Subject: Electric cylinders for our presses, fillers and valves

We run food plants and keep their machines going ourselves. Our hydraulic cylinders leak, and each leak costs us a cleaned line and a repair. We want a heavy-duty electric cylinder with a built-in servo motor, 300 a year across our sites.

It must give 6.5 kN rated and 13 kN peak thrust, and up to 400 mm/s, over a stroke of 152 mm, of which we use 150. Some units lift 660 kg on a guided carriage. The carriage can keep the rod from turning. At rated thrust we need a mean speed of 75 mm/s all day in a 40 °C hall, with no forced cooling. A raised load must stay up when the power fails, and the position must be known again at switch-on.

The machine bay takes a 144 mm square frame, no more than 660 mm overall with the rod in. Cable connections may rise to 210 mm above the underside. Keep it under 40 kg. The rear bracket suits an ISO 15552 MP2 clevis for a 100 mm bore: 20 mm pin, 60 mm tongue. Our rod couplings have an M27 × 2 female thread. Drives in the cabinet supply 230 V three-phase and 24 V. The cables end in M23 plugs and arrive from the rod end.

The machines are hosed down every shift with warm water and mild detergent, so we ask for IP67. Our own fitters must be able to grease the drive on the machine, and change the rod's seals without opening the motor.

We can pay 6,000 euros each, and 30,000 euros once for tooling. We know that you are a machine shop without a motor-winding room.

---

**Getting 152 mm of travel and 3.3 kW into 660 mm**

The thrust and speed come first. I add 0.4 kN at the drive for the rod's weight and the drag of its seals and guides, so it must give 6.9 kN rated and 13.4 kN peak.

A motor behind the screw is the easy layout to build. But the winding alone is 141 mm long over its heads (105 + 2 × 18). Put behind a cylinder of about 600 mm, it gives some 740 mm, and the bay allows 660. A motor beside the screw breaks the 144 mm frame. So the motor goes round the screw: a hollow magnet rotor turns the screw, and the nut travels inside the rotor and pushes a tubular rod. The reverse, a nut fixed in the rotor and a travelling screw, needs another 152 mm of empty room behind, just where the brake and encoder must sit.

The ball screw is 32 mm in diameter with a 10 mm lead, so 400 mm/s is 2,400 rpm. At 90% efficiency the rated torque is 6,900 × 0.010 / (2π × 0.9) = 12.2 N·m, plus about 0.8 for bearings, seals and guide: 13 N·m. The peak is 24.5 N·m. A 20 mm lead would need nearly twice the torque from the same frame, and a 5 mm lead 4,800 rpm. We can't wind motors, so I buy a frameless stator, 134 mm outside and 91 mm bore, rated 13 N·m and 25 N·m peak. That leaves nothing spare at the rated point.

The rotor is an S355 tube, because it also carries the magnets' flux. Eight milled beds hold 24 magnets, bonded and banded with glass tape. Over the bands it measures 89.6 mm, so the air gap is 0.7 mm. The ground 65 mm bore leaves room for the 62.5 mm nut carrier.

The stator is shrunk into its aluminium housing with 0.1 mm of interference and potted at both winding heads, to lead the heat out. An 80 K rise opens the fit by 134 × 80 × 11e-6 = 0.12 mm, more than the shrink, so a 4 mm key also holds the core. A thermal switch on the winding opens at 100 °C.

**Where 13 kN goes**

I put the thrust bearings behind the motor, in their own block. In front, they would send every stroke's thrust through the motor housing and its long bolts. Behind, the path is short: screw, hub, two 7209 angular-contact bearings, block, rear housing, clevis.

When the rod pushes, the outer rings press on the clamp ring, and its six M6 screws carry 13.4 / 6 = 2.2 kN each. When it pulls, the bearings press on the block's shoulder, and four M8 screws hold the rear housing with 13 / 4 = 3.3 kN each. The four M10 tie bolts at the front see thrust only if the drive stalls against the forward stop.

The rod is a 316 tube of 57.13 mm. Its weakest section is the relief ahead of the rear thread, 52.7 mm outside and 47.6 mm inside: 13,400 / 400 mm² = 34 MPa. The M27 stud sees 13,000 / 496 = 26 MPa. The clevis, beside its pin hole, has 2 × 25 × 20 = 1,000 mm² and sees 13 MPa.

The screw meets the rotor's hub in a 1:10 taper. A key would need some play, and this drive reverses at every stroke. The taper is drawn 0.2 mm home, which makes it 0.02 mm tight, or about 60 MPa. Over 3,850 mm² at 12 mm radius and a friction of 0.1 that holds about 280 N·m. The locknut is tightened to 20 kN, above the largest pull of 13.4 kN.

The rod has two guides: a bush of fabric laminate in the head, which doesn't score stainless steel, and a PTFE-bronze strip on the nut carrier that runs in the rotor's bore. Their middles are 84 mm apart with the rod out. The rod has no key of its own. The nut puts 13,400 × 0.010 / (2π × 0.9) = 24 N·m on it, and the customer's carriage takes that. Units without a carriage need another guide against turning. The model has none, so the buyer must tell us what can hold the rod there.

A hanging 660 kg turns the screw back with 9.3 N·m. A spring-applied 30 N·m brake holds it. The encoder counts 4,096 turns, and the stroke uses 15.24.

**Water out, air through**

The rod displaces 0.39 litres a stroke. In a sealed body that would pump air and water past the seals, so a membrane breather sits in the head. At full speed it passes 62 l/min, and from its rating of 16 l/min at 12 mbar I expect about 46 mbar.

O-rings lie in square grooves at the first two seams, outside the bolts. The third seam has an O-ring on its spigot and a bead of silicone. The power connector's flange lies across this seam, so a pad of the block reaches under it and the gasket seals on one face. The heads of the tie bolts, housing screws and clevis bolts stand on bonded sealing washers. The rod has a wiper and a U-cup.

**Sections for 300 a year**

The price and the tooling sum decide the body. Moulds for die-cast housings would use up the sum. Milling both housings from solid would throw most of the bar away. Extrusion dies are cheap, and the sections bring bore and bolt holes with them, so both housings are sawn from 6063 extrusions and then bored. The head and the block, with many stepped bores, are turned and milled from 6061 bar. The clevis is an investment casting in 316; from bar it needs a blank of 157 × 77.5 mm, or 12 kg. Steel housings fail on mass: the two are about 2.2 dm³ together and would gain some 11 kg.

**Assembly and repair**

The block is the base. Bearings, rotor and screw go in, the taper is drawn home with 45 kN, then locknut and clamp ring follow. The stator slides over the rotor on guide rods, and the head closes the front. Brake, power harness and encoder follow at the back, then rear housing and clevis. No cable moves: the power harness and the stator's leads pass through windows in the block, and the plugs meet behind the brake.

Grease enters a nipple on the rod end, runs between two tubes in the rod, and comes out at the nut's mouth. For new rod seals the fitter uncouples the load, takes out the nipple and four M4 screws, and slides retainer and seals off over the rod end, which is no thicker than the rod. A raised carriage would fall once uncoupled, or once the rear housing or brake comes off, so before release it must get a locking pin into its guide that bears the whole 660 kg. Brake and encoder come free with the rear housing off and the tie bolts still tight.

**Check against the brief**

- Speed 400 mm/s: met, at 2,400 rpm, where the rod is kept from turning. Units without a carriage still need a guide for that.
- Thrust 6.5 and 13 kN: to be tested. The sums use all of the 13 N·m rated and 24.5 of the 25 N·m peak.
- Mean speed 75 mm/s at rated thrust, 40 °C: to be tested, with the shock absorbers fitted. Rated thrust at full speed is only for strokes with pauses.
- Stroke: met, 152.4 mm.
- Frame 144 mm, length 597.5 of 660 mm, height 186 of 210 mm: met.
- Mass: met. Adding up the pieces gives about 34 kg, and 40 are allowed.
- Lifting 660 kg: missed. Still to be worked out with the machine's drawings are the shock absorbers' energy, braking force, travel and places, and the locking pin's size and its hole in the guide.
- Load held without power, position at switch-on: met.
- Clevis, M27 × 2, M23 connectors facing the rod end, 230 V and 24 V: met.
- IP67: to be tested.
- Greasing: met.
- Rod seals: met where the unit doesn't lift. Where it does, missed until the carriage has its locking pin, which must be in before the seals are changed.
- Price and tooling: not costed. Extruded housings, one casting and a bought stator should help, but quotes must still be added up against the 6,000 euros each and the 30,000 for tooling.

Weak spots: the bumpers take homing and jogging up to 50 mm/s, not a crash at full speed, so the drive's limits must work. A power cut or a drive fault takes those limits away, so the units that lift can't be released until their carriage has shock absorbers at both ends, sized for its 660 kg and the spinning rotor at 400 mm/s with the motor still pushing. The other units have to wait for their guide against turning, and for shock absorbers too, sized for the rotor and the mass they move, which the buyer must give us. Shock absorbers take room on the machine and may slow the ends of the stroke. The model doesn't yet have these shock absorbers or the carriage's locking pin. The guide strip rubs at up to 8.2 m/s in the turning rotor and wants little side load; how much it may carry must be worked out, and its wear tested, before release. Opening the rear means new sealant. The front pockets and rear notches need a hose pointed into them.

design.py (build123d, millimetres) builds the pieces and their assembly, and ends with product, the parts list, where each made piece names the folder of its shop programs. Its other words: bodies: what moves as one, the first standing still; joins: how the copies of a body hold; joints: a tree, each at 0 in the pose drawn; flexible: thin and springy; stops: copies that meet at the end of a range; couples: gears, screws, belts and cables; cables: drawn only; order: each copy with the way it comes from, and how far; show: about six seconds of the product at work; stands: false if it is held, hung or bolted down; mounted: what a wall, door or bench holds; part_of: the larger machine; in_place: wound, tied or threaded where it sits; carries: the load of its use; yearly: how many are made in a year; spec: the ratings, loads, sizes and flows of such a product; drives: what moves each axis; tools: tool points with their payload; unit: two parts of one bought reducer or screw. Part 1 of 3:

FILE: design.py
"""Heavy-duty electric cylinder: a servo motor wound round its ball screw, 144 mm frame, rear clevis, washdown finish."""

import math

from build123d import *

# X runs from the head's front face toward the clevis. A name that ends in _X is a station along it.

# Ratings
STROKE, BUMPER_GAP, LEAD = 152.4, 0.1, 10  # from bumper to bumper; the drive homes on the rear stop, and its limits use 150 of it
RATED_THRUST, PEAK_THRUST, ROD_SPEED = 6500, 13000, 400  # at the stud
ROD_LOSS = 400  # what the nut gives on top, for the rod's weight and the drag of its seals and guides

# Edges and fits
BREAK, LEAD_IN, BORE_LEAD_IN = 0.3, 0.5, 1
SLIP, PRESS, BEARING_PRESS = 0.04, 0.1, 0.01  # on the diameter
PITCH = {3: 0.5, 4: 0.7, 5: 0.8, 6: 1, 8: 1.25, 10: 1.5}
CLEARANCE = {3: 3.4, 4: 4.5, 5: 5.5, 6: 6.6, 8: 9, 10: 11}
DRILL_ANGLE = 118
UP, DOWN = (Align.CENTER, Align.CENTER, Align.MIN), (Align.CENTER, Align.CENTER, Align.MAX)

# Body
FRAME, EDGE_R, SEAM = 144, 3, 0.4
HALF = FRAME / 2
HEAD_L, MOTOR_L, BLOCK_L, REAR_L = 57, 184, 66.5, 177.5
MOTOR_X = HEAD_L
BLOCK_X = MOTOR_X + MOTOR_L
REAR_X = BLOCK_X + BLOCK_L
END_X = REAR_X + REAR_L
REGISTER_D, REGISTER_L, SPIGOT_L, SPIGOT_PLAY = 134, 9, 8, 0.1  # a spigot centres each seam
SPIGOT_D = REGISTER_D - SPIGOT_PLAY
CORD, GLAND_DEPTH, GLAND_W, GLAND_AT = 2, 1.5, 2.6, 2.7  # grooves for metric O-rings of 2 mm cord, squeezed 25%
# Each seam is sealed at its outer edge, so that voids, bolts and the bare faces that carry the earth stay dry.
FACE_CORD, FACE_RING_BORE = 1.5, 172  # an O-ring lies in a square groove at each end of the motor housing
FACE_GLAND_AT, FACE_GLAND_R, FACE_GLAND_W, FACE_GLAND_DEPTH = 69.6, 5, 2, 1.15
REBATE, REBATE_W = 2, 0.5  # the third seam has a bead of sealant here, and an O-ring on its spigot
SEALING_WASHER = {8: (8.7, 14, 1), 10: (10.7, 18, 1.5)}  # bonded seals under the bolt heads: bore, outside, thickness
TIE_M, TIE_AT = 10, 58
TIE_L, TIE_THREAD, TIE_DRILL = 260, 28, 32
REAR_M, REAR_SCREW_L, REAR_THREAD, REAR_DRILL, REAR_CBORE_D, REAR_CBORE_DEPTH = 8, 180, 19, 23, 14.5, 14  # screws of the rear housing
CORNERS = [(y * TIE_AT, z * TIE_AT) for y, z in ((1, 1), (-1, 1), (-1, -1), (1, -1))]
DOWEL_D, DOWEL_L, DOWEL_AT = 4, 16, 64.5  # one dowel clocks each seam
HEAD_DOWEL, MOTOR_DOWEL, REAR_DOWEL = [(side * DOWEL_AT, -DOWEL_AT) for side in (-1, 1, -1)]
DOWEL_TIGHT, DOWEL_FREE, DOWEL_DEPTH, DOWEL_PILOT, DOWEL_DRILL = 3.98, 4.03, 9, 3.8, 10.5

# Front head and retainer
POCKET, POCKET_DEPTH, POCKET_R = 26, 7.5, 10  # room for a 16 mm socket
PILOT_D, PILOT_HIGH, PILOT_SUNK, RETAINER_BORE = 100, 2.5, 6.5, 62.5
RETAINER_L, RETAINER_SEAT_D = PILOT_HIGH + PILOT_SUNK, PILOT_D - SLIP + SPIGOT_PLAY
RETAINER_M, RETAINER_PCD, RETAINER_SCREW_L, RETAINER_CSK = 4, 84, 20, 9
RETAINER_THREAD, RETAINER_DRILL = 12.5, 15
WIPER_D, WIPER_LIP_D, WIPER_LIP_L = 67, 60, 3
WIPER_L, WIPER_GROOVE_W, LAND_D = 4, 4.15, 60  # a land parts the wiper's groove from the rod seal's
SEAL_D, SEAL_L, SEAL_GROOVE_W, THROAT_D, THROAT_L = 67, 6, 6.5, 58.5, 4.5
THROAT_X = PILOT_SUNK + SEAL_GROOVE_W
BUSH_D, BUSH_L, BUSH_BORE = 70, 25, 57.35  # the bore closes by 0.1 when the bush is pressed in
BUSH_GROOVES, BUSH_GROOVE_W, BUSH_GROOVE_D = (7, 15), 3, 59  # packed with grease
BUSH_X = THROAT_X + THROAT_L
BUSH_END_X = BUSH_X + BUSH_L
RING_X, RING_GROOVE_D, RING_GROOVE_W, RING_T, RING_WIDE = BUSH_END_X + 0.2, 71.2, 1.6, 1.5, 2.3  # snap ring SB 70 behind the bush
NOSE_SEAT_X, NOSE_BORE, NOSE_D, NOSE_W, NOSE_FLOAT = BUSH_END_X + 4, 70, 90, 10, 2  # ball bearing 61814-2RS
HEAD_RELIEF_D, HEAD_RELIEF_X = 122, NOSE_SEAT_X + NOSE_W + 2 * NOSE_FLOAT

# Membrane breather, sunk in the head's far side. At full speed the rod moves 62 l of air a minute, which takes 46 mbar
BREATHER_X, BREATHER_M, BREATHER_L, BREATHER_D, BREATHER_HEAD_L, BREATHER_BORE = 29, 32, 9, 40, 8, 26
BREATHER_SEAT_D, BREATHER_SUNK, BREATHER_THREAD, BREATHER_DRILL = 44, 9, 11.5, 16
BYPASS_D, BYPASS_X = 12.7, 36  # a way past the sealed nose bearing joins the breather, the rotor's bore and the motor's room

# Rod
ROD_D, ROD_OUT, COLLAR_L = 57.13, 19, 14
STUD_M, STUD_PITCH, STUD_L, STUD_THREAD = 27, 2, 45.5, 38  # ISO 261 M27 x 2, for a rod clevis with its jam nut
FLATS, FLAT_L, NIPPLE_FLAT = 53, 12.5, 27.7
NIPPLE_M, NIPPLE_AT, NIPPLE_THREAD, GREASE_WAY = 6, 5, 8, 4  # DIN 71412 nipple
FINE, RELIEF_W, RELIEF_UNDER, RELIEF_OVER, THREAD_LEAD_IN = 1.5, 3, 2.3, 0.6, 1.2  # fine threads and their reliefs
ROD_END_M, ROD_END_SCREW_L, TUBE_THREAD_L = 50, 20, 22
TUBE_BORE = 47.625
TUBE_X = COLLAR_L - ROD_OUT
PLUG_NOSE_D, PLUG_NOSE_L, PLUG_FLANGE_L, PLUG_SPIGOT_L, PLUG_PLAY = 12, 4, 8, 10, 0.3
PLUG_X = TUBE_X + ROD_END_SCREW_L
INNER_D, INNER_WALL, INNER_END_PLAY, INNER_HOLE_D, INNER_HOLE_AT = 44.45, 1.65, 0.5, 3, 8  # grease tube
INNER_BORE = INNER_D - 2 * INNER_WALL
# The bumpers are for homing and jogging, up to 50 mm/s; from higher speeds the drive's limits brake the rod short of them.
BUMPER_D, BUMPER_L = 63.5, 6.5
BUTTON_D, BUTTON_L, BUTTON_STEM_D, BUTTON_STEM_L, BUTTON_BARB_D, BUTTON_BARB_L = 25.4, 8.5, 12, 8, 13.2, 3
CARRIER_X = BUSH_END_X + STROKE + BUMPER_GAP + BUMPER_L
CARRIER_D, CARRIER_M, CARRIER_SOCKET, CARRIER_WEB, CARRIER_THROAT = 62.5, 55, 15, 5, 36
GUIDE_AT, GUIDE_W, GUIDE_T, GUIDE_D, GUIDE_GAP = 57, 15, 2, 64.9, 12  # the rod's second bearing, a split ring on the carrier; its gap lets the air by
GUIDE_PLAY = 0.1  # at each side
TUBE_RELIEF = CARRIER_X - TUBE_X
TUBE_SHOULDER, TUBE_L = TUBE_RELIEF - BUMPER_L, TUBE_RELIEF + CARRIER_SOCKET  # the tube's end is tightened against the floor of the socket
INNER_SEAT_D, INNER_SEAT_L = 44.8, 2.5
INNER_X = PLUG_X + PLUG_FLANGE_L
INNER_L = CARRIER_X + CARRIER_SOCKET + INNER_SEAT_L - INNER_END_PLAY - INNER_X
CAP_L, CAP_NOSE_D, CAP_NOSE_L, CAP_PCD, CAP_PIN_D, CAP_PIN_DEPTH = 9, 49, 1.5, 45, 4, 4

# Ball screw 32 x 10 with a cylindrical nut (ISO 3408)
SCREW_D, BALL_D, BALL_CIRCLE, NUT_D, NUT_L, NUT_BORE = 32, 6.35, 33.4, 50, 60, 33
NUT_AT = CARRIER_SOCKET + CARRIER_WEB
CARRIER_L = NUT_AT + NUT_L + CAP_L
SET_M, SET_L, SET_TIP = 6, 8, 22.7  # a set screw stands in the nut's keyway
SCREW_X = PLUG_X + PLUG_FLANGE_L + PLUG_SPIGOT_L + BUMPER_GAP + BUTTON_L
TAPER_D, TAPER, TAPER_L = 27, 1 / 10, 50
TAPER_DRAW, SHOULDER_GAP = 0.2, 1  # the taper is drawn this far home and carries the torque; the screw's shoulder stays clear of the hub
LOCK_M, LOCK_PITCH, LOCK_THREAD_L, LOCKNUT_D, LOCKNUT_L = 20, 1, 13, 32, 9.6  # tightened to 60 N m, which gives 20 kN
BRAKE_SHAFT_D, BRAKE_SHAFT_L, KEY, KEY_L = 18, 22, 6, 14  # DIN 6885 key
CLIP_GROOVE_D, CLIP_GROOVE_W, CLIP_T = 17, 1.3, 1.2  # DIN 471 circlip
TAIL_D, TAIL_L, TAIL_M, TAIL_THREAD = 12, 40, 5, 14

# Motor
STACKS, STACK_L, POLES, SLOTS = 3, 35, 8, 24
CORE_X, CORE_L = 86, STACKS * STACK_L
STATOR_D, STATOR_BORE, YOKE_D, TOOTH_W, TOOTH_TIP = REGISTER_D + PRESS, 91, 118, 7, 1.5  # the housing is shrunk on at 150 C
STATOR_KEY, STATOR_KEY_L, STATOR_KEY_AT, STATOR_KEY_ANGLE = 4, 40, 65, 315  # behind a tooth; it holds the core however hot the housing gets
COIL_HEAD_L, COIL_HEAD_D, COIL_HEAD_BORE, POTTING_L = 18, 122, 93, 20
MOTOR_BORE, MOTOR_DRAWN_BORE, VOID_WALL, VOID_FROM, VOID_TO, VOID_R = 131, 130, 4, 31, 49, 1.5
ROTOR_X = NOSE_SEAT_X + NOSE_FLOAT
ROTOR_D, ROTOR_BORE, ROTOR_L = 74, 65, 258
ROTOR_YOKE_D, ROTOR_COLLAR_L = 85, 5  # under the magnets' edges the wall is 8.6 thick, and carries 1.5 T
BED_AT, BED_PLAY, BED_EAR_D = 39, 0.1, 6.35
MAGNET_W, MAGNET_D, BAND_T, BAND_W = 26, 89, 0.3, 12
LIGHTENING_D, LIGHTENING_DEPTH, LIGHTENING_ROWS = 9, 3, (16, 27, 184, 199, 214, 229)  # blind, so that the screw's grease stays in the rotor
HUB_D, HUB_SPIGOT_L = 66, 10  # the press fit bears over 100 N m
HUB_X = ROTOR_X + ROTOR_L - HUB_SPIGOT_L
HUB_FLANGE_D, HUB_FLANGE_L, HUB_NECK_D, HUB_NECK_L = 82, 4, 55, 9
HUB_RECESS_D, HUB_RECESS_L, HUB_SHORT = 50, 8, 1
HUB_NOTCHES, HUB_NOTCH_W, HUB_NOTCH_DEPTH = 12, 5, 2.7
SWITCH_SIZE, SWITCH_AT, SLEEVE_T, SLEEVE_L = (5, 7, 16), (-38, 38), 0.5, 8

# Thrust bearings 7209 B-2RS, their block and clamp ring
THRUST_BORE, THRUST_D, THRUST_W = 45, 85, 19
HUB_SHOULDER = HUB_SPIGOT_L + HUB_FLANGE_L + HUB_NECK_L
HUB_L = HUB_SHOULDER + 2 * THRUST_W - HUB_SHORT
THRUST_X = HUB_X + HUB_SHOULDER
CLAMP_X = THRUST_X + 2 * THRUST_W
CAVITY_D, CAVITY_L, ABUTMENT_D, BOSS_D = 125, 62.5, 77, 108
GUARD_D, GUARD_BORE, GUARD_NOSE_D, GUARD_NOSE_L, GUARD_END_PLAY = 94, 84, 92, 7, 1
GUARD_SEAT_D, GUARD_SUNK, GUARD_TAIL_L = 90, 10, 9.5
COIL_END_X = CORE_X + CORE_L + COIL_HEAD_L
GUARD_X = COIL_END_X + GUARD_END_PLAY - GUARD_NOSE_L
GUARD_L = BLOCK_X + CAVITY_L + GUARD_TAIL_L - GUARD_X
WASHER_D, WASHER_BORE, WASHER_L, WASHER_SEAT_L, WASHER_LEAD_IN = 55, 21, 12, 13, 1.5  # hardened; its outside is the shaft seal's track
SHAFT_SEAL_D, SHAFT_SEAL_L, SHAFT_SEAL_AT, SHAFT_SEAL_SEAT_L, SHAFT_SEAL_STOP_D = 72, 8, 1.5, 9, 68  # DIN 3760; it keeps grease off the brake
CLAMP_D, CLAMP_BORE, CLAMP_L, CLAMP_SPIGOT_L, CLAMP_GAP = 112, 80, 22, 3, 0.8  # the gap outlasts the bearings' width tolerance, so the ring bears on them
CLAMP_M, CLAMP_PCD, CLAMP_SCREWS, CLAMP_SCREW_L, CLAMP_CBORE_D, CLAMP_CBORE_DEPTH = 6, 96, 6, 16, 11, 13.5
CLAMP_THREAD, CLAMP_DRILL = 12, 15
BOSS_END = CLAMP_X + CLAMP_SPIGOT_L - CLAMP_GAP - BLOCK_X
WINDOW_W, WINDOW_L, WINDOW_AT, WINDOW_ANGLES = 14, 26, 55, (52, 128, 308)  # for the power harness, the thermal lead and the stator's leads, each with its plug on
LANE = 59  # the leads run along the brake at this radius
EARTH_M, EARTH_SCREW_L, EARTH_AT, EARTH_FLAT, EARTH_FLAT_W, EARTH_THREAD, EARTH_DRILL, LUG_T, LOCK_WASHER_T = 4, 6, 97, 53.2, 14, 6.3, 7.5, 0.8, 0.5

# Brake and encoder
BRAKE_X = CLAMP_X + CLAMP_L
BRAKE_D, BRAKE_L, BRAKE_M, BRAKE_SCREWS, BRAKE_SCREW_L, BRAKE_HUB_L = 108, 40, 5, 3, 50, 18
BRAKE_THREAD, BRAKE_DRILL = 12, 14.5
BRAKE_PLATE_L, BRAKE_DISC_L, BRAKE_ARMATURE_L, BRAKE_DISC_D = 4, 7, 8, 84
TAPER_X = HUB_X + HUB_RECESS_L
LOCK_X = TAPER_X + TAPER_L + WASHER_SEAT_L
BRAKE_HUB_X = LOCK_X + LOCK_THREAD_L
TAIL_END_X = BRAKE_HUB_X + BRAKE_SHAFT_L + TAIL_L
MOUNT_M, MOUNT_T, MOUNT_D, MOUNT_BORE, MOUNT_TAB, MOUNT_R, MOUNT_SCREW_L, MOUNT_THREAD, MOUNT_DRILL = 3, 0.38, 56, 46, 8, 1.5, 6, 7, 9
LEG_AT, LEG_BEND, LEG_L, LEG_HOLE_AT, FOOT_DROP, FOOT_AT = 31.5, 1.6, 14.5, 11, 12, 38
MOUNT_X = BRAKE_X + BRAKE_L + FOOT_DROP
ENCODER_GAP, ENCODER_BOSS_D = 2, 7
ENCODER_X = MOUNT_X + ENCODER_GAP
ENCODER_D, ENCODER_L, ENCODER_SHAFT_D, ENCODER_SOCKET_L, ENCODER_WEB, ENCODER_SCREW_L = 58, 36, 20, 18, 14, 25
BRAKE_PLUG_SIZE, BRAKE_PLUG_AT, ENCODER_PLUG_SIZE, ENCODER_PLUG_Z, SOCKET_WALL = (5, 8, 14), (7.5, 46.5, 18), (6, 10, 16), 6, 1
MOTOR_PLUG_SIZE, MOTOR_PLUG_Z, PLUG_IN, SOCKET_EAR_AT, SOCKET_EAR_T, SOCKET_EAR_W = (5, 12, 14), -18, 8, (10.5, 3), 1.5, 7
THERMAL_PLUG_Z, SOCKET_PLAY, LATCH_AT, LATCH_L, LATCH_W, LATCH_HIGH = 27, 0.2, 2, 2.5, 3, 0.5

# Rear housing and clevis
NOTCH_W, NOTCH_DEPTH, NOTCH_OFF, NOTCH_OUT = 29, 14.5, 34, 59.5
PINWHEEL = [(NOTCH_OFF, NOTCH_OUT), (-NOTCH_OUT, NOTCH_OFF), (-NOTCH_OFF, -NOTCH_OUT), (NOTCH_OUT, -NOTCH_OFF)]
CLEVIS_M, CLEVIS_BOLT_L, CLEVIS_THREAD, CLEVIS_DRILL = 10, 30, 19, 24
PIN_D, PIN_AT, EARS_OVER, EARS_BETWEEN, EAR_R = 20, 28, 110, 60, 20  # ISO 15552 MP2, 100 mm bore
LUG_L, LUG_W, RECESS_D, RECESS_PLAY = 12, 20, 126, 0.5  # the clevis base is sunk in the rear face
BASE_L = LUG_L + NOTCH_DEPTH
CLEVIS_X = END_X - BASE_L
BASE_NOTCH_D, BASE_HOLLOW_D, BASE_WALL, BASE_PILOT_L, BASE_PLAY, CAST_R = 25, 98, 8, 3, 0.1, 1.5
REAR_DRAWN_BORE, REAR_ROOM_D, REAR_ROOM_L, REAR_NECK_D = 107, 132, 120, 110

# M23 angled connectors on a 25.7 flange
POWER_X, FEEDBACK_X, CONNECTOR_OFF = 304.5, 454.5, 36
FLANGE, FLANGE_T, FLANGE_R, FLANGE_HOLES, FLANGE_M, FLANGE_SCREW_L = 25.7, 2.5, 3, 19.8, 3, 10
FLANGE_THREAD, FLANGE_DRILL = 7.5, 9
# The power connector lies across a seam. A pad of the block reaches under its whole flange, so that its gasket seals on one face.
PAD_W, PAD_L, PAD_NECK_D, PAD_R, PAD_PLAY = 27, 10.5, 135, 4, 0.5
GASKET_T, GASKET_SET, NECK_BORE = 1, 0.85, 20.5
POWER_PORT_D, POWER_PORT_DEPTH = 18, 30  # both ports pass their harness with its plugs on
FEEDBACK_PORT_W, FEEDBACK_PORT_L, FEEDBACK_PORT_DEPTH, PORT_AHEAD = 10, 15, 40, 4.5  # it stays ahead of the clevis O-ring
RISE, SHELL_D, SHELL_FRONT, RIDGE_W, NECK_D, SCALLOP_D, RIM_D, RIM_L = 28, 24.6, 25, 11.4, 24, 6.4, 26, 2.5
BARREL_D, BARREL_BORE, MOUTH, WAIST, CRIMP_AT = 23, 19.5, 43, 11, 23
POWER_INSERT_L, POWER_PIN_OUT, FEEDBACK_INSERT_L, FEEDBACK_PIN_OUT = 13, 6, 6, 4
RIB_W, RIB_HIGH, RIB_SUNK, POWER_RIBS, FEEDBACK_RIBS = 2, 1.2, 1.5, (0, 45, 135, 180, 225, 315), (90,)  # they key the cable's plug
EARTH_CLIP_T, EARTH_CLIP_W = 0.4, 3.4
PHASE_D, PAIR_D, SIGNAL_D, LEAD_BEND = 2.6, 2.6, 5, 8.5  # leads
POWER_PINS = [(2.8, 3), (0, -1), (-2.8, 3), (0, -5.5)]
BRAKE_PINS = [(6, -1.5), (4, -5.5), (-4, -5.5), (-6, -1.5)]


# ---------------------------------------------------------------- sketches and features that several pieces use

def chamfered(profile, inside=False):
    """(x, diameter) along a turned profile, front to rear; a third number chamfers that corner."""
    out = 2 if inside else -2
    padded = [(profile[0][0], profile[0][1] + out), *profile, (profile[-1][0], profile[-1][1] + out)]
    points = []
    for before, (x, d, *chamfer), after in zip(padded, padded[1:], padded[2:]):
        for near in (before, after) if chamfer else ():
            along = chamfer[0] / math.hypot(near[0] - x, (near[1] - d) / 2)
            points.append((x + (near[0] - x) * along, d + (near[1] - d) * along))
        if not chamfer:
            points.append((x, d))
    return points


def half_section(outside=None, inside=None):
    """What lies between two turned profiles, or between one of them and the axis."""
    upper = chamfered(outside) if outside else chamfered(inside, True)
    lower = chamfered(inside, True) if outside and inside else [(upper[0][0], 0), (upper[-1][0], 0)]
    with BuildSketch(Plane.XY, mode=Mode.PRIVATE) as section:
        Polygon(*[(x, d / 2) for x, d in lower + upper[::-1]], align=None)
    return section.sketch


def band(start, length, d, chamfer=0):
    """A plain length of a turned profile."""
    return [(start, d, chamfer), (start + length, d, chamfer)] if chamfer else [(start, d), (start + length, d)]


def groove(start, width, root, crest):
    """The section of a turned groove or thread relief."""
    return half_section(band(start, width, max(root, crest)), band(start, width, min(root, crest)))


def circle_of(count, pcd, start=0):
    return [(pcd / 2 * math.cos(a), pcd / 2 * math.sin(a)) for a in (math.radians(start + 360 * k / count) for k in range(count))]


def front_face(x, places):
    return Locations(*[Plane((x, y, z), z_dir=(-1, 0, 0)).location for y, z in places])


def rear_face(x, places):
    return Locations(*[Plane((x, y, z), z_dir=(1, 0, 0)).location for y, z in places])


def round_the_axis(count, x, radius):
    """Places on a round face, the first on top, each looking outward."""
    return Locations(*[Rot(360 * k / count, 0, 0) * Pos(x, 0, radius) for k in range(count)])


class BlindHole(BasePartObject):
    """A drilled hole with its point, opened to a tapped or reamed size for part of its depth."""

    def __init__(self, drill, drill_depth, size=None, depth=None):
        point = drill / 2 / math.tan(math.radians(DRILL_ANGLE / 2))
        mouth = [(size / 2, 0), (size / 2, -depth), (drill / 2, -depth)] if size else [(drill / 2, 0)]
        corners = [(0, 0), *mouth, (drill / 2, -drill_depth), (0, -drill_depth - point)]
        section = Face(Wire.make_polygon([(r, 0, z) for r, z in corners]))
        super().__init__(Solid.revolve(section, 360, Axis.Z), mode=Mode.SUBTRACT)


def tap_drill(size):
    return round(size - PITCH[size] + 0.01, 1)


def tapped_hole(size, depth, drill_depth):
    return tap_drill(size), drill_depth, size, depth


def dowel_hole(size):
    return DOWEL_PILOT, DOWEL_DRILL, size, DOWEL_DEPTH


def frame_section(inset=0):
    with BuildSketch(Plane.YZ, mode=Mode.PRIVATE) as section:
        RectangleRounded(FRAME - 2 * inset, FRAME - 2 * inset, EDGE_R - inset)
    return section.sketch


def face_gland(x):
    """The square groove of a face O-ring."""
    with BuildSketch(Plane.YZ.offset(x), mode=Mode.PRIVATE) as gland:
        for grow, mode in ((FACE_GLAND_W / 2, Mode.ADD), (-FACE_GLAND_W / 2, Mode.SUBTRACT)):
            RectangleRounded(2 * (FACE_GLAND_AT + grow), 2 * (FACE_GLAND_AT + grow), FACE_GLAND_R + grow, mode=mode)
    return gland.sketch


def neck_outline(play):
    """The block's neck with the pad under the power connector, or, with play, the mouth that takes them."""
    with BuildSketch(mode=Mode.PRIVATE) as outline:
        Circle(PAD_NECK_D / 2 + play)
        with Locations((CONNECTOR_OFF, 0)):
            Rectangle(PAD_W + 2 * play, HALF, align=(Align.CENTER, Align.MIN))
        fillet([v for v in outline.vertices() if 1 < v.Y < HALF - 1], PAD_R - play)
    return outline.sketch


def flange_screws(x, y):
    return [(x + i * FLANGE_HOLES / 2, y + j * FLANGE_HOLES / 2) for i in (-1, 1) for j in (-1, 1)]


def on_top(places):
    return Locations(*[(x, y, HALF) for x, y in places])


# ---------------------------------------------------------------- body

HEAD_SPIGOT = [(HEAD_L, SPIGOT_D), (HEAD_L + SPIGOT_L, SPIGOT_D, LEAD_IN)]
HEAD_FRONT_BORE = [(0, RETAINER_SEAT_D, BREAK), (PILOT_SUNK, RETAINER_SEAT_D), (PILOT_SUNK, SEAL_D, LEAD_IN), (THROAT_X, SEAL_D), (THROAT_X, THROAT_D)]
HEAD_REAR_BORE = [(BUSH_X, THROAT_D), (BUSH_X, BUSH_D), (NOSE_SEAT_X, BUSH_D, LEAD_IN), (NOSE_SEAT_X, NOSE_D), (HEAD_RELIEF_X, NOSE_D, BORE_LEAD_IN),
                  (HEAD_RELIEF_X, HEAD_RELIEF_D), (HEAD_L + SPIGOT_L, HEAD_RELIEF_D, LEAD_IN)]
RETAINER_SCREWS = circle_of(4, RETAINER_PCD)
BYPASS = (NOSE_D / 2, 0)


def make_front_head():
    with BuildPart() as head:
        extrude(frame_section(), HEAD_L)
        chamfer(head.faces().sort_by(Axis.X)[-1].edges(), SEAM)
        revolve(half_section(HEAD_SPIGOT), Axis.X)
        extrude(face_gland(HEAD_L), -FACE_GLAND_DEPTH, mode=Mode.SUBTRACT)
        revolve(half_section(inside=HEAD_FRONT_BORE + HEAD_REAR_BORE), Axis.X, mode=Mode.SUBTRACT)
        revolve(groove(RING_X, RING_GROOVE_W, RING_GROOVE_D, THROAT_D), Axis.X, mode=Mode.SUBTRACT)
        with BuildSketch(Plane.YZ):
            with GridLocations(FRAME, FRAME, 2, 2):
                RectangleRounded(2 * POCKET, 2 * POCKET, POCKET_R)
        extrude(amount=POCKET_DEPTH, mode=Mode.SUBTRACT)
        with front_face(0, CORNERS):
            Hole(CLEARANCE[TIE_M] / 2)
        with front_face(PILOT_SUNK, RETAINER_SCREWS):
            BlindHole(*tapped_hole(RETAINER_M, RETAINER_THREAD, RETAINER_DRILL))
        with rear_face(HEAD_L, [HEAD_DOWEL]):
            BlindHole(*dowel_hole(DOWEL_FREE))
        with rear_face(HEAD_RELIEF_X, [BYPASS]):
            Hole(BYPASS_D / 2, HEAD_RELIEF_X - BYPASS_X)
        with Locations(Plane((BREATHER_X, HALF, 0), z_dir=(0, 1, 0))):
            Hole(BREATHER_SEAT_D / 2, BREATHER_SUNK)
            Hole(BREATHER_M / 2, BREATHER_SUNK + BREATHER_THREAD)
            Hole((BREATHER_M - FINE) / 2, BREATHER_SUNK + BREATHER_DRILL)
    return head.part


STATOR_STOP = CORE_X + CORE_L - MOTOR_X
MOTOR_FRONT_BORE = [(0, REGISTER_D, BORE_LEAD_IN), (STATOR_STOP, REGISTER_D), (STATOR_STOP, MOTOR_BORE)]
MOTOR_REAR_BORE = [(MOTOR_L - REGISTER_L, MOTOR_BORE), (MOTOR_L - REGISTER_L, REGISTER_D), (MOTOR_L, REGISTER_D, BORE_LEAD_IN)]


def motor_extrusion():
    """The extruded section: bore with its keyway, tie bolt holes, and a void on each side of each corner."""
    with BuildSketch(mode=Mode.PRIVATE) as voids:
        with Locations((0, VOID_FROM)):
            Rectangle(HALF - VOID_WALL, VOID_TO - VOID_FROM, align=Align.MIN)
        Circle(REGISTER_D / 2 + VOID_WALL, mode=Mode.SUBTRACT)
        fillet(voids.vertices(), VOID_R)
        mirror(about=Plane.XZ)
    with BuildSketch(mode=Mode.PRIVATE) as section:
        RectangleRounded(FRAME, FRAME, EDGE_R)
        Circle(MOTOR_DRAWN_BORE / 2, mode=Mode.SUBTRACT)
        with PolarLocations(STATOR_KEY_AT, 1, STATOR_KEY_ANGLE):
            RectangleRounded(2 * (STATOR_KEY + LEAD_IN), STATOR_KEY + SPIGOT_PLAY, LEAD_IN, mode=Mode.SUBTRACT)
        with Locations(*CORNERS):
            Circle(CLEARANCE[TIE_M] / 2, mode=Mode.SUBTRACT)
        with PolarLocations(0, 4):
            add(voids.sketch, mode=Mode.SUBTRACT)
    return section.sketch


def make_motor_housing():
    with BuildPart() as housing:
        extrude(Plane.YZ * motor_extrusion(), MOTOR_L, dir=(1, 0, 0))
        chamfer([e for f in housing.faces().filter_by(Axis.X) for e in f.outer_wire().edges()], SEAM)
        revolve(half_section(inside=MOTOR_FRONT_BORE + MOTOR_REAR_BORE), Axis.X, mode=Mode.SUBTRACT)
        with front_face(0, [HEAD_DOWEL]):
            BlindHole(*dowel_hole(DOWEL_TIGHT))
        with rear_face(MOTOR_L, [MOTOR_DOWEL]):
            BlindHole(*dowel_hole(DOWEL_FREE))
    return housing.part


BLOCK_SPIGOT = [(-SPIGOT_L, SPIGOT_D, LEAD_IN), (0, SPIGOT_D)]
PAD_END = BLOCK_L + PAD_L
BLOCK_BOSS = [(PAD_END, SPIGOT_D), (PAD_END + SPIGOT_L, SPIGOT_D, LEAD_IN), (PAD_END + SPIGOT_L, BOSS_D), (BOSS_END, BOSS_D, LEAD_IN)]
BLOCK_FRONT_BORE = [(-SPIGOT_L, CAVITY_D, LEAD_IN), (CAVITY_L, CAVITY_D), (CAVITY_L, GUARD_SEAT_D, LEAD_IN), (CAVITY_L + GUARD_SUNK, GUARD_SEAT_D),
                    (CAVITY_L + GUARD_SUNK, ABUTMENT_D)]
BLOCK_REAR_BORE = [(THRUST_X - BLOCK_X, ABUTMENT_D), (THRUST_X - BLOCK_X, THRUST_D), (BOSS_END, THRUST_D, LEAD_IN)]
BLOCK_GLAND, GLAND_D = PAD_END + GLAND_AT, REGISTER_D - 2 * GLAND_DEPTH
CLAMP_HOLES = circle_of(CLAMP_SCREWS, CLAMP_PCD, 30)
POWER_PORT = (POWER_X - BLOCK_X, CONNECTOR_OFF)


def make_bearing_block():
    with BuildPart() as block:
        extrude(frame_section(), BLOCK_L)
        chamfer(block.faces().sort_by(Axis.X)[0].edges(), SEAM)
        extrude(Plane.YZ.offset(BLOCK_L) * neck_outline(0), PAD_L, dir=(1, 0, 0))
        revolve(half_section(BLOCK_SPIGOT), Axis.X)
        revolve(half_section(BLOCK_BOSS), Axis.X)
        extrude(face_gland(0), FACE_GLAND_DEPTH, mode=Mode.SUBTRACT)
        revolve(groove(BLOCK_GLAND, GLAND_W, GLAND_D, REGISTER_D), Axis.X, mode=Mode.SUBTRACT)
        revolve(half_section(inside=BLOCK_FRONT_BORE + BLOCK_REAR_BORE), Axis.X, mode=Mode.SUBTRACT)
        with front_face(0, CORNERS):
            BlindHole(*tapped_hole(TIE_M, TIE_THREAD, TIE_DRILL))
        with rear_face(BLOCK_L, CORNERS):
            BlindHole(*tapped_hole(REAR_M, REAR_THREAD, REAR_DRILL))
        for face in (front_face(0, [MOTOR_DOWEL]), rear_face(BLOCK_L, [REAR_DOWEL])):
            with face:
                BlindHole(*dowel_hole(DOWEL_TIGHT))
        with rear_face(BOSS_END, CLAMP_HOLES):
            BlindHole(*tapped_hole(CLAMP_M, CLAMP_THREAD, CLAMP_DRILL))
        with BuildSketch(Plane.YZ.offset(CAVITY_L)):
            with Locations(*[Rot(0, 0, angle) * Pos(WINDOW_AT, 0) for angle in WINDOW_ANGLES]):
                SlotOverall(WINDOW_L, WINDOW_W, rotation=90)
        extrude(amount=BOSS_END - CAVITY_L, mode=Mode.SUBTRACT)
        with on_top([POWER_PORT]):
            CounterSinkHole(POWER_PORT_D / 2, POWER_PORT_D / 2 + LEAD_IN, POWER_PORT_DEPTH, 90)
        with on_top(flange_screws(*POWER_PORT)):
            BlindHole(*tapped_hole(FLANGE_M, FLANGE_THREAD, FLANGE_DRILL))
        with Locations((EARTH_AT, 0, EARTH_FLAT)):
            Box(EARTH_FLAT_W, BOSS_D, BOSS_D / 2 - EARTH_FLAT, align=UP, mode=Mode.SUBTRACT)
            BlindHole(*tapped_hole(EARTH_M, EARTH_THREAD, EARTH_DRILL))
    return block.part


BASE_SEAT = REAR_L - BASE_L
REAR_CONE_END = REAR_ROOM_L + (REAR_ROOM_D - REAR_NECK_D) / 2
REAR_MOUTH_D, REAR_MOUTH_L = PAD_NECK_D + 2 * PAD_PLAY, PAD_L + PAD_PLAY
REAR_FRONT_BORE = [(0, REAR_MOUTH_D), (REAR_MOUTH_L, REAR_MOUTH_D), (REAR_MOUTH_L + 2 * BORE_LEAD_IN, REGISTER_D), (REAR_MOUTH_L + REGISTER_L, REGISTER_D),
                   (REAR_MOUTH_L + REGISTER_L, REAR_ROOM_D), (REAR_ROOM_L, REAR_ROOM_D), (REAR_CONE_END, REAR_NECK_D)]
REAR_END_BORE = [(BASE_SEAT - GLAND_DEPTH, REAR_NECK_D), (BASE_SEAT - GLAND_DEPTH, REAR_NECK_D + 2 * GLAND_W), (BASE_SEAT, REAR_NECK_D + 2 * GLAND_W),
                 (BASE_SEAT, RECESS_D), (REAR_L, RECESS_D, BREAK)]
FEEDBACK_PORT = (FEEDBACK_X - REAR_X - PORT_AHEAD, -CONNECTOR_OFF)
REAR_FLANGE_HOLES = flange_screws(FEEDBACK_X - REAR_X, -CONNECTOR_OFF)


def rear_extrusion():
    with BuildSketch(mode=Mode.PRIVATE) as section:
        RectangleRounded(FRAME, FRAME, EDGE_R)
        Circle(REAR_DRAWN_BORE / 2, mode=Mode.SUBTRACT)
        with Locations(*CORNERS):
            Circle(CLEARANCE[REAR_M] / 2, mode=Mode.SUBTRACT)
    return section.sketch


def base_outline(play):
    """The clevis base with its four lugs, or, with play, the recess that takes it."""
    with BuildSketch(mode=Mode.PRIVATE) as outline:
        Circle(RECESS_D / 2 - RECESS_PLAY + play)
        for bolt in PINWHEEL:
            SlotCenterPoint((0, 0), bolt, LUG_W + 2 * play)
    return outline.sketch


def notch_outlines():
    with BuildSketch(mode=Mode.PRIVATE) as notches:
        with PolarLocations(0, 4):
            with Locations((NOTCH_OFF, HALF)):
                SlotCenterToCenter(2 * (HALF - NOTCH_OUT), NOTCH_W, rotation=90)
    return notches.sketch


def make_rear_housing():
    with BuildPart() as housing:
        extrude(Plane.YZ * rear_extrusion(), REAR_L, dir=(1, 0, 0))
        extrude(frame_section() - frame_section(REBATE), REBATE_W, dir=(1, 0, 0), mode=Mode.SUBTRACT)
        revolve(half_section(inside=REAR_FRONT_BORE + REAR_END_BORE), Axis.X, mode=Mode.SUBTRACT)
        extrude(Plane.YZ * neck_outline(PAD_PLAY), REAR_MOUTH_L, dir=(1, 0, 0), mode=Mode.SUBTRACT)
        extrude(Plane.YZ.offset(BASE_SEAT) * base_outline(RECESS_PLAY), BASE_L, dir=(1, 0, 0), mode=Mode.SUBTRACT)
        extrude(Plane.YZ.offset(REAR_L) * notch_outlines(), NOTCH_DEPTH, dir=(-1, 0, 0), mode=Mode.SUBTRACT)
        with rear_face(BASE_SEAT, PINWHEEL):
            BlindHole(*tapped_hole(CLEVIS_M, CLEVIS_THREAD, CLEVIS_DRILL))
        with rear_face(REAR_L, CORNERS):
            Hole(REAR_CBORE_D / 2, REAR_CBORE_DEPTH)
        with front_face(0, [REAR_DOWEL]):
            BlindHole(*dowel_hole(DOWEL_FREE))
        with BuildSketch(Plane.XY.offset(HALF)):
            with Locations(FEEDBACK_PORT):
                SlotOverall(FEEDBACK_PORT_L, FEEDBACK_PORT_W, rotation=90)
        extrude(amount=-FEEDBACK_PORT_DEPTH, mode=Mode.SUBTRACT)
        with on_top(REAR_FLANGE_HOLES):
            BlindHole(*tapped_hole(FLANGE_M, FLANGE_THREAD, FLANGE_DRILL))
    return housing.part


BASE_PILOT_D = REAR_NECK_D - BASE_PLAY
PIN_CENTRE = BASE_L + PIN_AT


def cast_base():
    with BuildSketch(mode=Mode.PRIVATE) as base:
        add(base_outline(0))
        fillet([v for v in base.vertices() if math.hypot(v.X, v.Y) < RECESS_D / 2], CAST_R)
    return base.sketch


def make_clevis(stock=0):
    """With stock: the casting, before its faces and holes are machined."""
    with BuildPart() as clevis:
        extrude(Plane.YZ.offset(-stock) * cast_base(), LUG_L + 2 * stock, dir=(1, 0, 0))
        with BuildSketch(Plane.YZ):
            Circle(RECESS_D / 2 - RECESS_PLAY)
            with Locations(*PINWHEEL):
                Circle(BASE_NOTCH_D / 2, mode=Mode.SUBTRACT)
        extrude(amount=BASE_L)
        pilot = band(-BASE_PILOT_L - stock, BASE_PILOT_L + stock, BASE_PILOT_D + 2 * stock)
        revolve(half_section(pilot if stock else [(*pilot[0], LEAD_IN), pilot[1]]), Axis.X)
        with BuildSketch(Plane.XY) as hollow:
            with Locations((BASE_L - BASE_WALL, 0)):
                Rectangle(BASE_L, BASE_HOLLOW_D / 2, align=(Align.MAX, Align.MIN))
            fillet(hollow.vertices().group_by(Axis.X)[-1].sort_by(Axis.Y)[-1], 4 * CAST_R)
        revolve(axis=Axis.X, mode=Mode.SUBTRACT)
        for side in (-1, 1):
            with BuildSketch(Plane.XZ.offset(side * (EARS_BETWEEN / 2 - stock))):
                with Locations((PIN_CENTRE, 0)):
                    Circle(EAR_R)
                    Rectangle(PIN_AT, 2 * EAR_R, align=(Align.MAX, Align.CENTER))
            extrude(amount=side * ((EARS_OVER - EARS_BETWEEN) / 2 + stock))
        roots = clevis.edges().filter_by(GeomType.LINE).filter_by_position(Axis.X, BASE_L - 0.01, BASE_L + 0.01)
        fillet([edge for edge in roots if stock or abs(edge.center().Y) > EARS_BETWEEN / 2 + 1], CAST_R)
        if stock:
            fillet(clevis.edges().filter_by_position(Axis.X, -stock - 0.01, -stock + 0.01).sort_by(SortBy.LENGTH)[-1], CAST_R)
            lug_tops = clevis.edges().filter_by(GeomType.CIRCLE).filter_by_position(Axis.X, LUG_L + stock - 0.01, LUG_L + stock + 0.01)
            fillet([edge for edge in lug_tops if abs(2 * edge.radius - BASE_NOTCH_D) < 0.01], stock)
        else:
            with Locations(Plane.XZ * Pos(PIN_CENTRE, 0)):
                Hole(PIN_D / 2)
            with rear_face(LUG_L, PINWHEEL):
                Hole(CLEARANCE[CLEVIS_M] / 2)
    return clevis.part


RETAINER_OUTSIDE = band(0, RETAINER_L, PILOT_D - SLIP, LEAD_IN)
RETAINER_INSIDE = [(0, RETAINER_BORE, BREAK), (PILOT_HIGH + WIPER_GROOVE_W, RETAINER_BORE), (PILOT_HIGH + WIPER_GROOVE_W, LAND_D), (RETAINER_L, LAND_D, BREAK)]


def make_retainer():
    with BuildPart() as retainer:
        revolve(half_section(RETAINER_OUTSIDE, RETAINER_INSIDE), Axis.X)
        revolve(groove(PILOT_HIGH, WIPER_GROOVE_W, WIPER_D, LAND_D), Axis.X, mode=Mode.SUBTRACT)
        with front_face(0, RETAINER_SCREWS):
            CounterSinkHole(CLEARANCE[RETAINER_M] / 2, RETAINER_CSK / 2, counter_sink_angle=90)
    return retainer.part


BUSH_OUTSIDE = [(0, BUSH_D + PRESS, BORE_LEAD_IN), (BUSH_L, BUSH_D + PRESS, BREAK)]
BUSH_INSIDE = band(0, BUSH_L, BUSH_BORE, LEAD_IN)


def make_rod_bush():
    """Of self-lubricating fabric laminate, which does not score the stainless rod."""
    with BuildPart() as bush:
        revolve(half_section(BUSH_OUTSIDE, BUSH_INSIDE), Axis.X)
        for start in BUSH_GROOVES:
            revolve(groove(start, BUSH_GROOVE_W, BUSH_GROOVE_D, ROD_D), Axis.X, mode=Mode.SUBTRACT)
    return bush.part


GUARD_FRONT = [(0, GUARD_NOSE_D, LEAD_IN), (GUARD_NOSE_L, GUARD_NOSE_D), (GUARD_NOSE_L, GUARD_D)]
GUARD_REAR = [(GUARD_L - GUARD_TAIL_L, GUARD_D), (GUARD_L - GUARD_TAIL_L, GUARD_SEAT_D + PRESS), (GUARD_L, GUARD_SEAT_D + PRESS, LEAD_IN)]
GUARD_INSIDE = band(0, GUARD_L, GUARD_BORE, BREAK)


def make_lead_guard():
    """Keeps the leads off the rotor. It is pressed into the block; its nose lies in the winding head, which keeps it from working out."""
    with BuildPart() as guard:
        revolve(half_section(GUARD_FRONT + GUARD_REAR, GUARD_INSIDE), Axis.X)
    return guard.part


CLAMP_OUTSIDE = [(0, THRUST_D - 2 * SLIP, LEAD_IN), (CLAMP_SPIGOT_L, THRUST_D - 2 * SLIP), (CLAMP_SPIGOT_L, CLAMP_D, LEAD_IN), (CLAMP_L, CLAMP_D, LEAD_IN)]
CLAMP_INSIDE = [(0, SHAFT_SEAL_STOP_D, BREAK), (SHAFT_SEAL_AT, SHAFT_SEAL_STOP_D), (SHAFT_SEAL_AT, SHAFT_SEAL_D), (SHAFT_SEAL_AT + SHAFT_SEAL_SEAT_L, SHAFT_SEAL_D, BORE_LEAD_IN),
                (SHAFT_SEAL_AT + SHAFT_SEAL_SEAT_L, CLAMP_BORE), (CLAMP_L, CLAMP_BORE, BREAK)]
BRAKE_HOLES = circle_of(BRAKE_SCREWS, CLAMP_PCD, 60)


def make_clamp_ring():
    with BuildPart() as ring:
        revolve(half_section(CLAMP_OUTSIDE, CLAMP_INSIDE), Axis.X)
        with rear_face(CLAMP_L, CLAMP_HOLES):
            CounterBoreHole(CLEARANCE[CLAMP_M] / 2, CLAMP_CBORE_D / 2, CLAMP_CBORE_DEPTH)
        with rear_face(CLAMP_L, BRAKE_HOLES):
            BlindHole(*tapped_hole(BRAKE_M, BRAKE_THREAD, BRAKE_DRILL))
    return ring.part


MOUNT_FEET = circle_of(2, 2 * FOOT_AT, 90)
# The middle lines of the legs, as (radius, height over the ring's front face)
LEG_START, LEG_CORNER = (MOUNT_D / 2 - 1, MOUNT_T / 2), (LEG_AT + MOUNT_T / 2, MOUNT_T / 2)
ENCODER_LEG = [LEG_START, LEG_CORNER, (LEG_CORNER[0], LEG_L)]
BRAKE_LEG = [LEG_START, LEG_CORNER, (LEG_CORNER[0], MOUNT_T / 2 - FOOT_DROP), (FOOT_AT + MOUNT_TAB / 2, MOUNT_T / 2 - FOOT_DROP)]


def mount_ring(encoder_tab, brake_tab):
    """The flat ring with its four tabs, out to these radii."""
    with BuildSketch(mode=Mode.PRIVATE) as ring:
        Circle(MOUNT_D / 2)
        Rectangle(2 * encoder_tab, MOUNT_TAB)
        Rectangle(MOUNT_TAB, 2 * brake_tab)
        fillet([v for v in ring.vertices() if abs(2 * math.hypot(v.X, v.Y) - MOUNT_D) < 0.01], MOUNT_R)
        Circle(MOUNT_BORE / 2, mode=Mode.SUBTRACT)
    return ring.sketch


def make_encoder_mount():
    """A spring ring with two legs back to the encoder and, across them, two forward to the brake. Each pair bends one way, so it follows run-out and stays stiff in turning."""
    with BuildPart() as mount:
        extrude(mount_ring(LEG_AT - LEG_BEND, LEG_AT - LEG_BEND), MOUNT_T)
        for k, leg in enumerate(2 * [ENCODER_LEG, BRAKE_LEG]):
            with BuildSketch(Plane.XZ.rotated((0, 0, 90 * k))):
                with BuildLine():
                    FilletPolyline(*leg, radius=LEG_BEND + MOUNT_T / 2)
                trace(line_width=MOUNT_T)
            extrude(amount=MOUNT_TAB / 2, both=True)
        with Locations(*[(x, y, -FOOT_DROP) for x, y in MOUNT_FEET], *[Plane.YZ * Pos(0, LEG_HOLE_AT, side * LEG_AT) for side in (-1, 1)]):
            Hole(CLEARANCE[MOUNT_M] / 2, 2 * MOUNT_T)
    return mount.part


def make_connector_gasket():
    with BuildPart() as gasket:
        with BuildSketch():
            RectangleRounded(FLANGE, FLANGE, FLANGE_R)
            Circle(NECK_BORE / 2, mode=Mode.SUBTRACT)
            with Locations(*flange_screws(0, 0)):
                Circle(CLEARANCE[FLANGE_M] / 2, mode=Mode.SUBTRACT)
        extrude(amount=GASKET_T)
    return gasket.part


# ---------------------------------------------------------------- rod

ROD_END_L = COLLAR_L + ROD_END_SCREW_L
ROD_END_FRONT = [(-STUD_L, STUD_M, THREAD_LEAD_IN), (0, STUD_M), (0, ROD_D, LEAD_IN)]
ROD_END_REAR = [(COLLAR_L, ROD_D, BREAK), (COLLAR_L, ROD_END_M), (ROD_END_L, ROD_END_M, THREAD_LEAD_IN)]
ROD_END_SOCKET = [(ROD_END_L - PLUG_NOSE_L - 1, PLUG_NOSE_D), (ROD_END_L, PLUG_NOSE_D, LEAD_IN)]
GREASE_WAY_DEPTH = ROD_END_L - NIPPLE_AT


def make_rod_end():
    with BuildPart() as end:
        revolve(half_section(ROD_END_FRONT + ROD_END_REAR), Axis.X)
        revolve(groove(COLLAR_L, RELIEF_W, ROD_END_M - RELIEF_UNDER, ROD_END_M), Axis.X, mode=Mode.SUBTRACT)
        revolve(half_section(inside=ROD_END_SOCKET), Axis.X, mode=Mode.SUBTRACT)
        with BuildSketch(Plane.YZ):
            Rectangle(PILOT_D, PILOT_D)
            with Locations((0, NIPPLE_FLAT)):
                Rectangle(FLATS, 2 * ROD_D, align=(Align.CENTER, Align.MAX), mode=Mode.SUBTRACT)
        extrude(amount=FLAT_L, mode=Mode.SUBTRACT)
        with rear_face(ROD_END_L, [(0, 0)]):
            BlindHole(GREASE_WAY, GREASE_WAY_DEPTH)
        with Locations((NIPPLE_AT, 0, NIPPLE_FLAT)):
            BlindHole(*tapped_hole(NIPPLE_M, NIPPLE_THREAD, NIPPLE_FLAT + GREASE_WAY / 2))
    return end.part


TUBE_OUTSIDE = [(0, ROD_D, LEAD_IN), (TUBE_SHOULDER, ROD_D, BREAK), (TUBE_SHOULDER, CARRIER_M), (TUBE_L, CARRIER_M, THREAD_LEAD_IN)]
TUBE_INSIDE = [(0, ROD_END_M, BREAK), (TUBE_THREAD_L + RELIEF_W, ROD_END_M), (TUBE_THREAD_L + RELIEF_W, TUBE_BORE), (TUBE_L, TUBE_BORE)]


def make_thrust_tube():
    with BuildPart() as tube:
        revolve(half_section(TUBE_OUTSIDE, TUBE_INSIDE), Axis.X)
        revolve(groove(TUBE_RELIEF, RELIEF_W, CARRIER_M - RELIEF_UNDER, CARRIER_M), Axis.X, mode=Mode.SUBTRACT)
        revolve(groove(TUBE_THREAD_L, RELIEF_W, ROD_END_M + RELIEF_OVER, TUBE_BORE), Axis.X, mode=Mode.SUBTRACT)
    return tube.part

INNER_OUTSIDE = band(0, INNER_L, INNER_D, BREAK)
INNER_INSIDE = [(0, INNER_BORE, LEAD_IN), (INNER_L, INNER_BORE)]


def make_grease_tube():
    with BuildPart() as tube:
        revolve(half_section(INNER_OUTSIDE, INNER_INSIDE), Axis.X)
        with Locations((INNER_L - INNER_HOLE_AT, 0, 0)):
            Hole(INNER_HOLE_D / 2)
    return tube.part


PLUG_D = INNER_BORE - PLUG_PLAY
PLUG_FLANGE_D = 44
PLUG_FRONT = [(-PLUG_NOSE_L, PLUG_NOSE_D - 2 * SLIP, LEAD_IN), (0, PLUG_NOSE_D - 2 * SLIP), (0, PLUG_FLANGE_D, LEAD_IN)]
PLUG_REAR = [(PLUG_FLANGE_L, PLUG_FLANGE_D, BREAK), (PLUG_FLANGE_L, PLUG_D), (PLUG_FLANGE_L + PLUG_SPIGOT_L, PLUG_D, LEAD_IN)]
PLUG_GLAND_AT, PLUG_GLAND_D = PLUG_FLANGE_L + (PLUG_SPIGOT_L - GLAND_W) / 2, INNER_BORE - 2 * GLAND_DEPTH


def make_tube_plug():
    """Shuts the grease tube, and turns the grease outward into the gap between the two tubes."""
    with BuildPart() as plug:
        revolve(half_section(PLUG_FRONT + PLUG_REAR), Axis.X)
        revolve(groove(PLUG_GLAND_AT, GLAND_W, PLUG_GLAND_D, INNER_BORE), Axis.X, mode=Mode.SUBTRACT)
        with front_face(-PLUG_NOSE_L, [(0, 0)]):
            BlindHole(GREASE_WAY, PLUG_NOSE_L + PLUG_FLANGE_L)
        with Locations((PLUG_FLANGE_L / 2, 0, PLUG_FLANGE_D / 2)):
            BlindHole(INNER_HOLE_D, PLUG_FLANGE_D / 2)
    return plug.part


CAP_RELIEF = NUT_AT + NUT_L - RELIEF_W / 2
CARRIER_OUTSIDE = band(0, CARRIER_L, CARRIER_D, LEAD_IN)
CARRIER_FRONT_BORE = [(0, CARRIER_M, BREAK), (CARRIER_SOCKET, CARRIER_M), (CARRIER_SOCKET, INNER_SEAT_D, BREAK), (CARRIER_SOCKET + INNER_SEAT_L, INNER_SEAT_D),
                      (CARRIER_SOCKET + INNER_SEAT_L, CARRIER_THROAT)]
CARRIER_REAR_BORE = [(NUT_AT, CARRIER_THROAT), (NUT_AT, NUT_D), (CAP_RELIEF, NUT_D, LEAD_IN), (CAP_RELIEF, CARRIER_M), (CARRIER_L, CARRIER_M, BREAK)]
CARRIER_RELIEFS = [CARRIER_SOCKET - RELIEF_W, CAP_RELIEF]
SET_AT = NUT_AT + NUT_L / 2
GUIDE_GROOVE = (GUIDE_AT - GUIDE_PLAY, GUIDE_W + 2 * GUIDE_PLAY, GUIDE_D - 2 * GUIDE_T)


def make_nut_carrier():
    with BuildPart() as carrier:
        revolve(half_section(CARRIER_OUTSIDE, CARRIER_FRONT_BORE + CARRIER_REAR_BORE), Axis.X)
        for start in CARRIER_RELIEFS:
            revolve(groove(start, RELIEF_W, CARRIER_M + RELIEF_OVER, CARRIER_M - 1), Axis.X, mode=Mode.SUBTRACT)
        revolve(groove(*GUIDE_GROOVE, CARRIER_D), Axis.X, mode=Mode.SUBTRACT)
        with Locations((SET_AT, 0, CARRIER_D / 2)):
            Hole(SET_M / 2, CARRIER_D / 2)
    return carrier.part


CAP_OUTSIDE = [(0, CAP_NOSE_D), (CAP_NOSE_L, CAP_NOSE_D), (CAP_NOSE_L, CARRIER_M, THREAD_LEAD_IN), (CAP_L, CARRIER_M, THREAD_LEAD_IN)]
CAP_INSIDE = band(0, CAP_L, CARRIER_THROAT, BREAK)
CAP_HOLES = circle_of(4, CAP_PCD)


def make_locking_cap():
    with BuildPart() as cap:
        revolve(half_section(CAP_OUTSIDE, CAP_INSIDE), Axis.X)
        with rear_face(CAP_L, CAP_HOLES):  # for a face pin spanner
            BlindHole(CAP_PIN_D, CAP_PIN_DEPTH)
    return cap.part


BUMPER_OUTSIDE = band(0, BUMPER_L, BUMPER_D)
BUMPER_INSIDE = band(0, BUMPER_L, CARRIER_M)


def make_ring_bumper():
    """Lies on the thrust tube's neck, caught between its shoulder and the nut carrier."""
    with BuildPart() as bumper:
        revolve(half_section(BUMPER_OUTSIDE, BUMPER_INSIDE), Axis.X)
    return bumper.part


BUTTON_OUTSIDE = [(0, BUTTON_D, BORE_LEAD_IN), (BUTTON_L, BUTTON_D), (BUTTON_L, BUTTON_BARB_D), (BUTTON_L + BUTTON_STEM_L, BUTTON_BARB_D, BORE_LEAD_IN)]
BUTTON_NECK_L = BUTTON_STEM_L - BUTTON_BARB_L


def make_tip_bumper():
    with BuildPart() as bumper:
        revolve(half_section(BUTTON_OUTSIDE), Axis.X)
        revolve(groove(BUTTON_L, BUTTON_NECK_L, BUTTON_STEM_D, BUTTON_D), Axis.X, mode=Mode.SUBTRACT)
    return bumper.part


# ---------------------------------------------------------------- rotor

YOKE_FROM, YOKE_TO = CORE_X - ROTOR_X - ROTOR_COLLAR_L, CORE_X + CORE_L - ROTOR_X + ROTOR_COLLAR_L
ROTOR_FRONT = [(0, NOSE_BORE + BEARING_PRESS, LEAD_IN), (NOSE_W, NOSE_BORE + BEARING_PRESS), (NOSE_W, ROTOR_D, BREAK), (YOKE_FROM, ROTOR_D), (YOKE_FROM, ROTOR_YOKE_D, LEAD_IN)]
ROTOR_REAR = [(YOKE_TO, ROTOR_YOKE_D, LEAD_IN), (YOKE_TO, ROTOR_D), (ROTOR_L, ROTOR_D, BREAK)]
ROTOR_MOUTH = [(0, ROTOR_BORE, LEAD_IN)]
ROTOR_SEAT = [(ROTOR_L - HUB_SPIGOT_L - 1, ROTOR_BORE), (ROTOR_L - HUB_SPIGOT_L - 1, HUB_D), (ROTOR_L, HUB_D, LEAD_IN)]
BED_MIDDLE = CORE_X + CORE_L / 2 - ROTOR_X
BED_L, BED_W = CORE_L + 2 * BED_PLAY, MAGNET_W + BED_PLAY


def make_rotor_tube():
    """Its ground bore is the track of the carrier's guide strip."""
    with BuildPart() as rotor:
        revolve(half_section(ROTOR_FRONT + ROTOR_REAR, ROTOR_MOUTH + ROTOR_SEAT), Axis.X)
        with BuildSketch(*[Plane(place) for place in round_the_axis(POLES, BED_MIDDLE, BED_AT).locations]):
            Rectangle(BED_L, BED_W)
            with GridLocations(0, BED_W - BED_EAR_D, 1, 2):  # ears, so that square magnets reach the ends of the bed
                SlotCenterToCenter(BED_L, BED_EAR_D)
        extrude(amount=ROTOR_YOKE_D / 2 - BED_AT, mode=Mode.SUBTRACT)
        for row in LIGHTENING_ROWS:  # a pin spanner holds the rotor by one of these holes while the locknut is tightened
            with round_the_axis(POLES, row, ROTOR_D / 2):
                Hole(LIGHTENING_D / 2, LIGHTENING_DEPTH)
    return rotor.part


HUB_FRONT = [(0, HUB_D + PRESS, BORE_LEAD_IN), (HUB_SPIGOT_L, HUB_D + PRESS), (HUB_SPIGOT_L, HUB_FLANGE_D, BREAK)]
HUB_REAR = [(HUB_SPIGOT_L + HUB_FLANGE_L, HUB_FLANGE_D, BREAK), (HUB_SPIGOT_L + HUB_FLANGE_L, HUB_NECK_D), (HUB_SHOULDER, HUB_NECK_D, BREAK),
            (HUB_SHOULDER, THRUST_BORE + BEARING_PRESS), (HUB_L, THRUST_BORE + BEARING_PRESS, BORE_LEAD_IN)]
HUB_INSIDE = [(0, HUB_RECESS_D, LEAD_IN), (HUB_RECESS_L, HUB_RECESS_D), (HUB_RECESS_L, TAPER_D, LEAD_IN), (HUB_L, TAPER_D - TAPER * (HUB_L - HUB_RECESS_L))]
HUB_NOTCH_AT = HUB_FLANGE_D / 2 - HUB_NOTCH_DEPTH + HUB_NOTCH_W / 2


def make_rotor_hub():
    with BuildPart() as hub:
        revolve(half_section(HUB_FRONT + HUB_REAR, HUB_INSIDE), Axis.X)
        with BuildSketch(Plane.YZ.offset(HUB_SPIGOT_L)):
            with PolarLocations(HUB_NOTCH_AT + HUB_NOTCH_W / 2, HUB_NOTCHES):
                SlotCenterToCenter(HUB_NOTCH_W, HUB_NOTCH_W)
        extrude(amount=HUB_FLANGE_L, mode=Mode.SUBTRACT)
    return hub.part


WASHER_OUTSIDE = [(0, WASHER_D, LEAD_IN), (WASHER_L, WASHER_D, WASHER_LEAD_IN)]
WASHER_INSIDE = band(0, WASHER_L, WASHER_BORE, BREAK)


def make_thrust_washer():
    with BuildPart() as washer:
        revolve(half_section(WASHER_OUTSIDE, WASHER_INSIDE), Axis.X)
    return washer.part


# ---------------------------------------------------------------- bought units, to their catalogue sizes

KEY_AT = BRAKE_HUB_X + BRAKE_HUB_L / 2
KEY_SEAT = BRAKE_SHAFT_D / 2 - 3.5


def ball_track():
    """One right-hand turn of the groove."""
    path = Edge.make_helix(LEAD, LEAD, BALL_CIRCLE / 2, normal=(1, 0, 0))
    ball = Face(Wire.make_circle(BALL_D / 2, Plane(path @ 0, z_dir=path % 0)))
    return Solid.sweep(ball, path, is_frenet=True)
